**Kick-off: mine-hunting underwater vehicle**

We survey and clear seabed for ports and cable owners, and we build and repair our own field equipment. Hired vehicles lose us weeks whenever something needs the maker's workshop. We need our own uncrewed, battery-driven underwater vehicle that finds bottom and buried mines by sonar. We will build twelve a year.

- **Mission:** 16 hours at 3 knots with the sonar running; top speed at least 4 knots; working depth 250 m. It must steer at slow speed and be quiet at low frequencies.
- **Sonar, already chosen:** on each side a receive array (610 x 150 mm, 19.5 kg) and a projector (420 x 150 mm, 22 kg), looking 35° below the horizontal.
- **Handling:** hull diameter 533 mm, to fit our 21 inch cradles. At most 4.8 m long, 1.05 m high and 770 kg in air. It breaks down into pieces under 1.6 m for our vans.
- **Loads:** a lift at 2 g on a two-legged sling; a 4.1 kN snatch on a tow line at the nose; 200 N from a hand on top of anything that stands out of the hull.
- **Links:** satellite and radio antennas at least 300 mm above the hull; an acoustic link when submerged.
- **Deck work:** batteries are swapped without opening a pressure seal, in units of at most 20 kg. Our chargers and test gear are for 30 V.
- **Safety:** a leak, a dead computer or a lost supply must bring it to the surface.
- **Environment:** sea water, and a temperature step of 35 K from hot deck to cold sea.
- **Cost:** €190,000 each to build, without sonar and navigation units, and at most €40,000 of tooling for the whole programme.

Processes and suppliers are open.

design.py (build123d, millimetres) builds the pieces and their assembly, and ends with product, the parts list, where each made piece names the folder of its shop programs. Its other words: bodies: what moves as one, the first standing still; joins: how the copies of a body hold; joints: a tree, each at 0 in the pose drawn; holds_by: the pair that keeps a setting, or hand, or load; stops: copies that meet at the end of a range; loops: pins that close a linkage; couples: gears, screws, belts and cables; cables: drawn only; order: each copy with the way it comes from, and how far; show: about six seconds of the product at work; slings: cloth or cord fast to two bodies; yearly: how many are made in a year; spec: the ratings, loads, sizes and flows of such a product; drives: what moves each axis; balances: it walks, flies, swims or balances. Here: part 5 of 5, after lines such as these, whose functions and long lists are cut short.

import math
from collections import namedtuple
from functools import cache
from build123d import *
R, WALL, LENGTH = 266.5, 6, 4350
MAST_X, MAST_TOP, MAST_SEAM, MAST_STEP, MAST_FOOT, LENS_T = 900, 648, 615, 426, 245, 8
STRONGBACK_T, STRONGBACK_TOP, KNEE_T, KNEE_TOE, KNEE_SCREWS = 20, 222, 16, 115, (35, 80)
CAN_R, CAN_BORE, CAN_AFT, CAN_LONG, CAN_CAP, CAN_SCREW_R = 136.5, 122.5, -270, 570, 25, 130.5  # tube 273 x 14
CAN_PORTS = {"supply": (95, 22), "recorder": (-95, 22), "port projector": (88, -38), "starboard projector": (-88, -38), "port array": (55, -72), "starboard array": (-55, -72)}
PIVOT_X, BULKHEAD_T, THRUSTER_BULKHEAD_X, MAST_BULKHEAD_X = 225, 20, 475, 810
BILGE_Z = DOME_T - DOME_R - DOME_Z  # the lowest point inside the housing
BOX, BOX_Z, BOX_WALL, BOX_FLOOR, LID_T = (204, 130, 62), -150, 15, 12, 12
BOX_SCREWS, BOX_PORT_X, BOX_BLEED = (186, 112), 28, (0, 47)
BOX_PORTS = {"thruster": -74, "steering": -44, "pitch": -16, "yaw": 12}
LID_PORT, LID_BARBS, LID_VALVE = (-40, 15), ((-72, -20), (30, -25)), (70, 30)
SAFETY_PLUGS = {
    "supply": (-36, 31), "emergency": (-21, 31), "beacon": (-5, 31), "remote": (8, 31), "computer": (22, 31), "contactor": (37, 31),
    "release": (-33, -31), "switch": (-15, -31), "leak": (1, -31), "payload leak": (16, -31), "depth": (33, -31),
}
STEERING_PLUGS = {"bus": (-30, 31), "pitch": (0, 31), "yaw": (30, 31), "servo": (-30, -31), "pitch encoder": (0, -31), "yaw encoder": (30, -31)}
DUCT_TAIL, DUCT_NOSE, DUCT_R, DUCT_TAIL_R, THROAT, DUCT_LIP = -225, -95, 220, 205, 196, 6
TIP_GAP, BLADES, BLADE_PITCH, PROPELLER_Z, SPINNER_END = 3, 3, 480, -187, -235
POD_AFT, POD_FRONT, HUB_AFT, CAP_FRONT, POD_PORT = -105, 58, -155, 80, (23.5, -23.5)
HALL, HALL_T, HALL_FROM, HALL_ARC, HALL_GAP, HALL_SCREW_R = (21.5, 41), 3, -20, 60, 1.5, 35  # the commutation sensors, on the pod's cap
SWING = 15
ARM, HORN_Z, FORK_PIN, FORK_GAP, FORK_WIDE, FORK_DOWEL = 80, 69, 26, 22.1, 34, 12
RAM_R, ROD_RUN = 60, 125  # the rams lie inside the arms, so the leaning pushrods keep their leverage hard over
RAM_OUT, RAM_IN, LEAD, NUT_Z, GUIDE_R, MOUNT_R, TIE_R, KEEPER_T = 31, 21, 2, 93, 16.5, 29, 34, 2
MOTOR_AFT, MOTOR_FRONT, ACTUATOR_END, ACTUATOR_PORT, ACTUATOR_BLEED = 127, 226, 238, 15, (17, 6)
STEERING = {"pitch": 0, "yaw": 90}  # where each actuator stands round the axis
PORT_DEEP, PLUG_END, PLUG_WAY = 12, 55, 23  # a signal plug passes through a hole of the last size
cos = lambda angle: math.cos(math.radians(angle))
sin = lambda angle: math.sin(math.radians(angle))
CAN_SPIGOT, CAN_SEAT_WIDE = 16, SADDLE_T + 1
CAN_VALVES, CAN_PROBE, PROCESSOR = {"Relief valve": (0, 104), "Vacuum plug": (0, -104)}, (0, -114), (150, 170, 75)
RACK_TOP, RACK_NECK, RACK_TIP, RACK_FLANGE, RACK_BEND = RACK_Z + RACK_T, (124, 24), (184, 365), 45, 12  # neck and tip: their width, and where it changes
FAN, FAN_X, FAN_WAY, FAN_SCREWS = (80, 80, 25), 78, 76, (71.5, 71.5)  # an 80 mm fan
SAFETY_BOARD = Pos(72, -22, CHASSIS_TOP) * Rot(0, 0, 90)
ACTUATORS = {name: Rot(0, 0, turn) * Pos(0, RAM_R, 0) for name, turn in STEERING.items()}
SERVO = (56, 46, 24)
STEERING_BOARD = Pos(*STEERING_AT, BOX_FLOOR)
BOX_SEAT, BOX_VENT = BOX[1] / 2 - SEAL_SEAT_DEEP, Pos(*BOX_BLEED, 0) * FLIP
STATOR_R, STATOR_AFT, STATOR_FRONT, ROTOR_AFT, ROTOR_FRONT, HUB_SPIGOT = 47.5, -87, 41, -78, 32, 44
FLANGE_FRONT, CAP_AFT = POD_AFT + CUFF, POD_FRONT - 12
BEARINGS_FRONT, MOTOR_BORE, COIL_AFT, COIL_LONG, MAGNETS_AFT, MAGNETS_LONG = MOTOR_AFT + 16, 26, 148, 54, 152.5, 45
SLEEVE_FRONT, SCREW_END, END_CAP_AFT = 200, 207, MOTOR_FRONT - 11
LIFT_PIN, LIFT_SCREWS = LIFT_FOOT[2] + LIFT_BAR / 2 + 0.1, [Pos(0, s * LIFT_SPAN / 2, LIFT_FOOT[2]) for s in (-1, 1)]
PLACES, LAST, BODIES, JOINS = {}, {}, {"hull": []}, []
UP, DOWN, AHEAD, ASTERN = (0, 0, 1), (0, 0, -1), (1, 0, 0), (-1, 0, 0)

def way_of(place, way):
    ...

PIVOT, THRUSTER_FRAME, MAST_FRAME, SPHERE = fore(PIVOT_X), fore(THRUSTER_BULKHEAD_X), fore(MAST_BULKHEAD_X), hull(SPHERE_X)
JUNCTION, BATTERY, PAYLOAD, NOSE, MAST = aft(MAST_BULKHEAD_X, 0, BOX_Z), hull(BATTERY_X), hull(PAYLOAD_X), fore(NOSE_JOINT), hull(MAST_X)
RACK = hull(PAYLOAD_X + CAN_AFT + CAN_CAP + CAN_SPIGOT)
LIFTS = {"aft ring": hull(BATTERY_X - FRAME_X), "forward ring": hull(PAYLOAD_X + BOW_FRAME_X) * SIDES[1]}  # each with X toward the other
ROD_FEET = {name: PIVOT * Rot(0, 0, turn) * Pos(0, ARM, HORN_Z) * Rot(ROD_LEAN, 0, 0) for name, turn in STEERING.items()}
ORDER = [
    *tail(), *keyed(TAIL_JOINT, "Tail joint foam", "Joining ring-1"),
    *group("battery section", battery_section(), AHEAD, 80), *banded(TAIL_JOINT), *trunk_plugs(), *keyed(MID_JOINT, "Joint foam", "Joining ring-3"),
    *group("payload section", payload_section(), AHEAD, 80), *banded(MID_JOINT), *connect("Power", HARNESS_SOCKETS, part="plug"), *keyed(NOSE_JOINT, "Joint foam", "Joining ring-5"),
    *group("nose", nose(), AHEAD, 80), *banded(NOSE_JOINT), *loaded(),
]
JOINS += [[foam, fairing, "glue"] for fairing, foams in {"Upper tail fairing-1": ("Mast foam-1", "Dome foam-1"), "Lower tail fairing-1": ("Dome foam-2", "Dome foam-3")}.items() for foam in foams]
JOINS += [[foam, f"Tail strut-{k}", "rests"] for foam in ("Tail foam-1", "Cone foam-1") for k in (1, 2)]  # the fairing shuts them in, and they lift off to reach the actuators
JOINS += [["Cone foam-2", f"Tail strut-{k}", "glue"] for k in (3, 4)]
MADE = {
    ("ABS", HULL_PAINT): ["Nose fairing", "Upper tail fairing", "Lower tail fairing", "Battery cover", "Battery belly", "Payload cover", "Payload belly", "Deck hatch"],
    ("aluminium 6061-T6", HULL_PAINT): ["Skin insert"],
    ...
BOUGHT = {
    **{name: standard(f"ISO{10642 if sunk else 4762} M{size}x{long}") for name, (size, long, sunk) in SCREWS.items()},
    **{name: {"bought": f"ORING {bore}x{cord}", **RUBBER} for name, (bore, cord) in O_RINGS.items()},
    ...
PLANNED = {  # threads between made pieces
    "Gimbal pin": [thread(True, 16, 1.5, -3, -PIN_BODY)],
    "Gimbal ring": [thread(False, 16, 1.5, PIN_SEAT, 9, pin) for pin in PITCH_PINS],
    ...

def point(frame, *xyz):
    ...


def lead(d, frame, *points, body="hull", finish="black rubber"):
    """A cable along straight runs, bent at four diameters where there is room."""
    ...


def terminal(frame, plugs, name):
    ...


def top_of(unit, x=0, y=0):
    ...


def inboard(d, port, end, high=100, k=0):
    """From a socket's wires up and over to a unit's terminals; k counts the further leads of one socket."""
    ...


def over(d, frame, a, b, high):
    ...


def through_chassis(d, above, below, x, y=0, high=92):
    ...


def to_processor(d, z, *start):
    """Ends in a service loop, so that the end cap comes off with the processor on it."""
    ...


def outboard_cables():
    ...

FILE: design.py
def inboard_cables():
    safety = lambda name: terminal(SAFETY_BOARD, SAFETY_PLUGS, name)
    steering = lambda name: terminal(STEERING_BOARD, STEERING_PLUGS, name)
    wire = dict(finish="red plastic")
    socket = lambda name, y=0, z=0: (PORT_DEEP - CAN_CAP - CAN_SPIGOT, CAN_PORTS[name][0] + y, CAN_PORTS[name][1] + z)
    inlet = lambda name, y=BOX_SEAT - PORT_DEEP, off=0: (BOX_PORTS[name] + off, y, BOX_PORT_X + 8)
    hose_end = BOX_SEAT + PLUG_END
    cables = [
        inboard(7, "battery", top_of("Bus switch", 42, -8)), inboard(5, "payload", top_of("Bus switch", 20, 8), 88), inboard(7, "thruster", top_of("Bus switch", -38)),
        inboard(3, "steering", top_of("Vehicle computer", -10, 30)), inboard(3, "deck", top_of("Vehicle computer", 34, 16), 112), inboard(3, "navigation", top_of("Vehicle computer", 34, -30), 108),
        inboard(4, "mast", top_of("Radio", -10, -8), 70), inboard(3, "modem", top_of("Radio", -28, 10), 60),
        inboard(3, "release", safety("release"), 45), inboard(2, "switch", safety("switch"), 118), inboard(2, "depth", safety("depth"), 124),
        inboard(3, "navigation", top_of("Bus switch", 30, -16), 115, 1), inboard(1.5, "payload", safety("payload leak"), 30, 2), over(2, SPHERE, safety("beacon"), top_of("Radio", 34, -10), 50),
        over(2, SPHERE, safety("contactor"), top_of("Bus switch", 0, -16), 60), over(2, SPHERE, safety("computer"), top_of("Vehicle computer", 36, 0), 86), over(3, SPHERE, top_of("Radio", 20, 12), top_of("Vehicle computer", 0, -34), 90),
        through_chassis(3, top_of("Bus switch", -10, -16), top_of("Converter", 20), -7), through_chassis(3, top_of("Vehicle computer", 20, -16), top_of("Network switch"), -2, -4, 98),
        through_chassis(2, safety("supply"), top_of("Converter", 40), 3), through_chassis(2, safety("emergency"), top_of("Emergency battery", 20), 7),
        through_chassis(1.5, safety("leak"), (0, 0, BILGE_Z + 4), -4, 7, 76), through_chassis(1.5, safety("emergency"), top_of("Emergency battery", -20), 4, -8, 70),
        through_chassis(1.5, safety("remote"), top_of("Converter", 50, -15), 6, 6, 64),
        inboard(3, "steering", top_of("Bus switch", -20, 14), 92, 1), inboard(3, "payload", top_of("Vehicle computer", 20, 30), 104, 1),
        over(3, SPHERE, top_of("Converter", -40), top_of("Network switch", 0, -20), -75), over(2, SPHERE, top_of("Converter", 50, 20), top_of("Emergency battery", 45), -78),
        lead(2, RACK, (131, 0, -35), (FAN_X + 10, 0, -35), (FAN_X + 10, 0, RACK_TOP), **wire),
        lead(5, RACK, socket("supply", 2, -2), (30, 97, 20), (80, 105, 14), (409, 105, 14), (409, 105, -45), (409, 80, -45), **wire),
        lead(4, RACK, socket("supply", -3, -1), (30, 92, 21), (110, 72, 24), (150, 72, 24), **wire),
        lead(1.5, RACK, (4, *CAN_PROBE), (12, *CAN_PROBE), (12, 104, -50), (12, 99, 25), socket("supply", 4, 3), **wire),
        lead(4, RACK, (361, -20, -60), (372, -20, -60), **wire),
        to_processor(3, 50, socket("supply", 0, 3), (30, 95, 25), (120, 96, 50)), to_processor(3, 22, socket("recorder"), (30, *CAN_PORTS["recorder"]), (80, -104, 22)),
        to_processor(3, 62, (400, -70, 62)), to_processor(3, 6, (340, -80, -35), (340, -104, -35), (380, -104, -35), (380, -104, 6)),
        to_processor(3, 36, (396, -80, -50), (396, -96, -50), (396, -96, 36)),
        lead(5, JUNCTION, inlet("thruster"), inlet("thruster", 45), (BOX_PORTS["thruster"] + 6, SERVO[0] / 2, 29), **wire),
        lead(5, JUNCTION, (*LID_PORT, BOX[2] + LID_T + PLUG_END), (*LID_PORT, 52), (-46, 12, BOX_FLOOR + SERVO[2]), **wire),
        over(2, JUNCTION, (-48, -18, BOX_FLOOR + SERVO[2]), steering("servo"), 46),
        lead(3, JUNCTION, inlet("steering"), inlet("steering", 45), (*steering("bus")[:2], BOX_PORT_X + 8), steering("bus"), **wire),
        *(lead(3, JUNCTION, inlet(name, hose_end, 1.2), inlet(name, 45, 1.2), (*steering(name)[:2], BOX_PORT_X + 8), steering(name), **wire) for name in STEERING),
        *(lead(1.2, JUNCTION, inlet(name, hose_end, -1.5), inlet(name, 46, -1.5), (BOX_PORTS[name] - 4, 20, 46), (*steering(name + " encoder")[:2], 46), steering(name + " encoder"), **wire) for name in STEERING),
        lead(5, PIVOT, (22.5, -25.5, STATOR_FRONT), (22.5, -25.5, CAP_FRONT + PLUG_END), body="pod", **wire),
        lead(1.2, PIVOT, (HALL_SCREW_R * cos(HALL_FROM), HALL_SCREW_R * sin(HALL_FROM), CAP_AFT - 2), (26, -21, CAP_AFT - 2), (26, -21, CAP_FRONT + PLUG_END), body="pod", **wire),
    ]
    for side, name in ((1, "port"), (-1, "starboard")):
        cables += [
            lead(4, RACK, socket(name + " projector"), (14, *CAN_PORTS[name + " projector"]), (14, side * 76, 44), (150, side * 56, 44), **wire),
            lead(10, RACK, socket(name + " array"), (131, *CAN_PORTS[name + " array"]), **wire),
        ]
    for place in ACTUATORS.values():
        cables += [
            lead(3, THRUSTER_FRAME * place, (0, 16.6, COIL_AFT + COIL_LONG), (0, 16.6, ACTUATOR_END + PLUG_END), **wire),
            lead(1.2, THRUSTER_FRAME * place, (0, 7, END_CAP_AFT - 2), (0, 13.5, END_CAP_AFT - 2), (0, 13.5, ACTUATOR_END + PLUG_END), **wire),
        ]
    return cables


# ================================================================ product
on_ram = lambda name, z: tuple(point(PIVOT * ACTUATORS[name], 0, 0, z))
CENTRE = tuple(PIVOT.position)
product = {
    "name": "Mine countermeasure underwater vehicle",
    "yearly": 12,
    "balances": True,  # it swims; on deck it lies in a cradle, which is not part of it
    "pieces": {
        **{name: {"folder": name.lower().replace(" ", "_"), "material": material, "finish": finish, **({"threads": PLANNED[name]} if name in PLANNED else {})} for (material, finish), names in MADE.items() for name in names},
        **BOUGHT,
    },
    "bodies": BODIES,
    "joins": JOINS,
    "joints": [
        {"name": "yaw", "type": "hinge", "on": "hull", "moves": "gimbal", "at": CENTRE, "axis": UP, "range": [-SWING, SWING]},
        {"name": "pitch", "type": "hinge", "on": "gimbal", "moves": "pod", "at": CENTRE, "axis": (0, 1, 0), "range": [-SWING, SWING]},
        {"name": "propeller", "type": "hinge", "on": "pod", "moves": "propeller", "at": CENTRE, "axis": AHEAD},
        *(joint for name in STEERING for joint in (
            {"name": name + " ram", "type": "slide", "on": "hull", "moves": name + " ram", "at": on_ram(name, THRUSTER_BULKHEAD_X - PIVOT_X + 20), "axis": AHEAD, "range": [-RAM_OUT, RAM_IN]},
            {"name": name + " screw", "type": "hinge", "on": "hull", "moves": name + " screw", "at": on_ram(name, THRUSTER_BULKHEAD_X - PIVOT_X + MOTOR_AFT + 8), "axis": AHEAD},
            {"name": name + " rod", "type": "ball", "on": name + " ram", "moves": name + " rod", "at": on_ram(name, HORN_Z + ROD_RUN), "axis": way_of(ROD_FEET[name], UP), "range": [-16, 16]},
        )),
        *({"name": name, "type": "hinge", "on": "hull", "moves": name, "at": tuple(point(lift, 0, 0, STRONGBACK_TOP + LIFT_PIN)), "axis": way_of(lift, (0, -1, 0)), "range": [0, 110], "holds_by": [f"Lifting ring base-{k}", f"Lifting ring-{k}"]}
          for k, (name, lift) in enumerate(LIFTS.items(), 1)),
    ],
    "loops": [{"between": [name + " rod", "pod"], "type": "ball", "at": tuple(ROD_FEET[name].position)} for name in STEERING],
    "couples": [{"follows": name + " screw", "drive": name + " ram", "ratio": -360 / LEAD, "between": [f"Lead screw-{k}", f"Ram nut-{k}"]} for k, name in enumerate(STEERING, 1)],
    "stops": [{"joint": name + " ram", "at": end, "between": [f"Ram nut-{k}", f"{stop}-{k}"]} for k, name in enumerate(STEERING, 1) for end, stop in ((-RAM_OUT, "Ram housing"), (RAM_IN, "Stop disc"))],
    "slings": [["Neck boot-1", "hull", "pod"]],  # a moulded bellows, fast to both: it folds, but is never taut and stops nothing
    # Steering: 1.45 N m on a 2 mm lead, at 38 % efficiency, pushes the ram with 1730 N (2390 N at peak), and 500 rpm move it 17 mm a second.
    #   That is 157 N m amidships, and 95 at the weak end of one axis. The torques below are the least of all: both axes hard over at their weak
    #   ends, and both loaded, where each ram also works against the other; the duct asks about 30 at full speed. At its farthest, a ram is 1 mm short of its stop.
    #   In the corner where both rams are drawn in, the pod's cap meets the stop post instead, a degree past the range of each axis.
    # Propeller: direct, 18 N m at 400 rpm; its 480 mm pitch makes 4.5 knots at 28 % slip.
    "drives": [
        *({"joint": name, "by": [f"Steering stator-{k}", f"Steering rotor-{k}"], "rated": 39, "peak": 54, "speed": 10, "brake": False} for k, name in enumerate(STEERING, 1)),
        {"joint": "propeller", "by": ["Thruster stator-1", "Thruster rotor-1"], "rated": 18, "peak": 22, "speed": 2400, "brake": False},
    ],

    # Each cable or hose is drawn as one line, with both poles and its data cores in it
    # Manifolds, magnets, sonar transducers and the sound speed sensor have moulded pigtails. Trunk cables part at the main housing's forward
    #   plugs and at the moulded in-line pairs on the harness brackets, so each section comes off with its cover lifted. The deck port, for data
    #   and tests, is blanked; it and the main housing's vacuum port lie under the deck hatch.
    # Rails: 30 V 60 A from the nine packs, by the battery cable to the bus switch's fuses and contactor, and from there to thruster, steering,
    #   payload and navigation; 12 V 8 A from the converter, which is fed ahead of the contactor and runs only while the magnetic switch is on;
    #   12 V 12 A from the payload converter; 12 V 3 A from the emergency battery, for the safety board, only when the converter falls under 10 V;
    #   5 V from the safety board's regulator, 12 V and 3.3 V from the steering board's.
    # Thruster motor (35 A at peak) and Hall sensors, 1.5 mm from their own magnet ring: by the pod's hose from the servo drive (50 A), which the thruster cable feeds.
    # Pitch and yaw motors (4.5 A at peak) and encoders: by one oil hose each from the steering board (8 A a bridge, limited to 4.9), which the steering cable feeds by two pins a pole.
    # Brakes: none, as the lead screws lock themselves. Fan: on the receiver's 12 V; it drives the rack's 80 W round both halves of the tube,
    #   which the sea cools. The processor's 60 W go straight into the end cap.
    # Oil: from the two compensators to the junction box, and on through the three hoses to the pod and the actuators. With the tail hung
    #   by its mast bulkhead, duct down, it is filled at the valve until the four bleed screws, each at the top of its room, run free of air.
    # Stop: the magnetic switch (switch cable) carries the contactor's coil current, so it cuts every drive; it also turns off the converter, the
    #   charger and the safety board, which leaves the release dead. Once the vehicle has dived, the board holds itself on until it is back at the
    #   surface. On a leak in either housing, more than 300 m, a silent computer or a lost supply, it opens the contactor, lets the drop weight
    #   go (release cable), and keeps radio and strobe alive from the emergency battery.
    # Depth sensor: on the safety board's RS-485 bus, where the computer reads it too and passes it on to the inertial unit.
    # Both leak probes: safety board, the payload's by two cores of the payload cable.
    # Inertial unit, Doppler log and sound speed sensor: navigation cable, with 30 V from the bus switch and data to the computer.
    # Antenna (two coaxial lines and the strobe's pair) and modem transducer: mast and modem cables, to the radio.
    # Amplifier and payload converter: 30 V from the payload cable. Projectors: amplifier. Arrays: receiver, 24 lines and their returns each. Recorder: processor.
    "cables": outboard_cables() + inboard_cables(),
    "order": ORDER,
    "show": [
        {"move": {"propeller": 720}, "seconds": 0.8, "steady": True},
        {"move": {"propeller": 1440, "pitch": SWING, "yaw": SWING}, "seconds": 1},
        {"move": {"propeller": 2520, "pitch": SWING, "yaw": -SWING}, "seconds": 1.4},
        {"move": {"propeller": 3600, "pitch": -SWING, "yaw": -SWING}, "seconds": 1.4},
        {"move": {"propeller": 4680, "pitch": -SWING, "yaw": SWING}, "seconds": 1.4},
        {"move": {"propeller": 5400, "pitch": 0, "yaw": 0}, "seconds": 1},
    ],
    "spec": {
        "grams": 770000, "size": [LENGTH + DUCT_TAIL - SPINNER_END, 2 * R, R + MAST_TOP], "volts": 30, "run_hours": 16,
        "loads": [
            {"on": "Tow bail-1", "newtons": 4100, "way": AHEAD},  # a snatch on the tow line
            {"joint": "propeller", "newton_metres": 22},
            *({"on": f"Lifting ring base-{k}", "newtons": newtons, "way": way_of(lift, (cos(slope), 0, sin(slope))), "at": tuple(point(lift, 0, 0, STRONGBACK_TOP + LIFT_PIN))}  # a lift at 2 g, on a two-legged sling, with 200 kg of water still in the hull
              for k, lift, newtons, slope in zip((1, 2), LIFTS.values(), (13500, 7100), (68, 45))),
        ],
    },
}
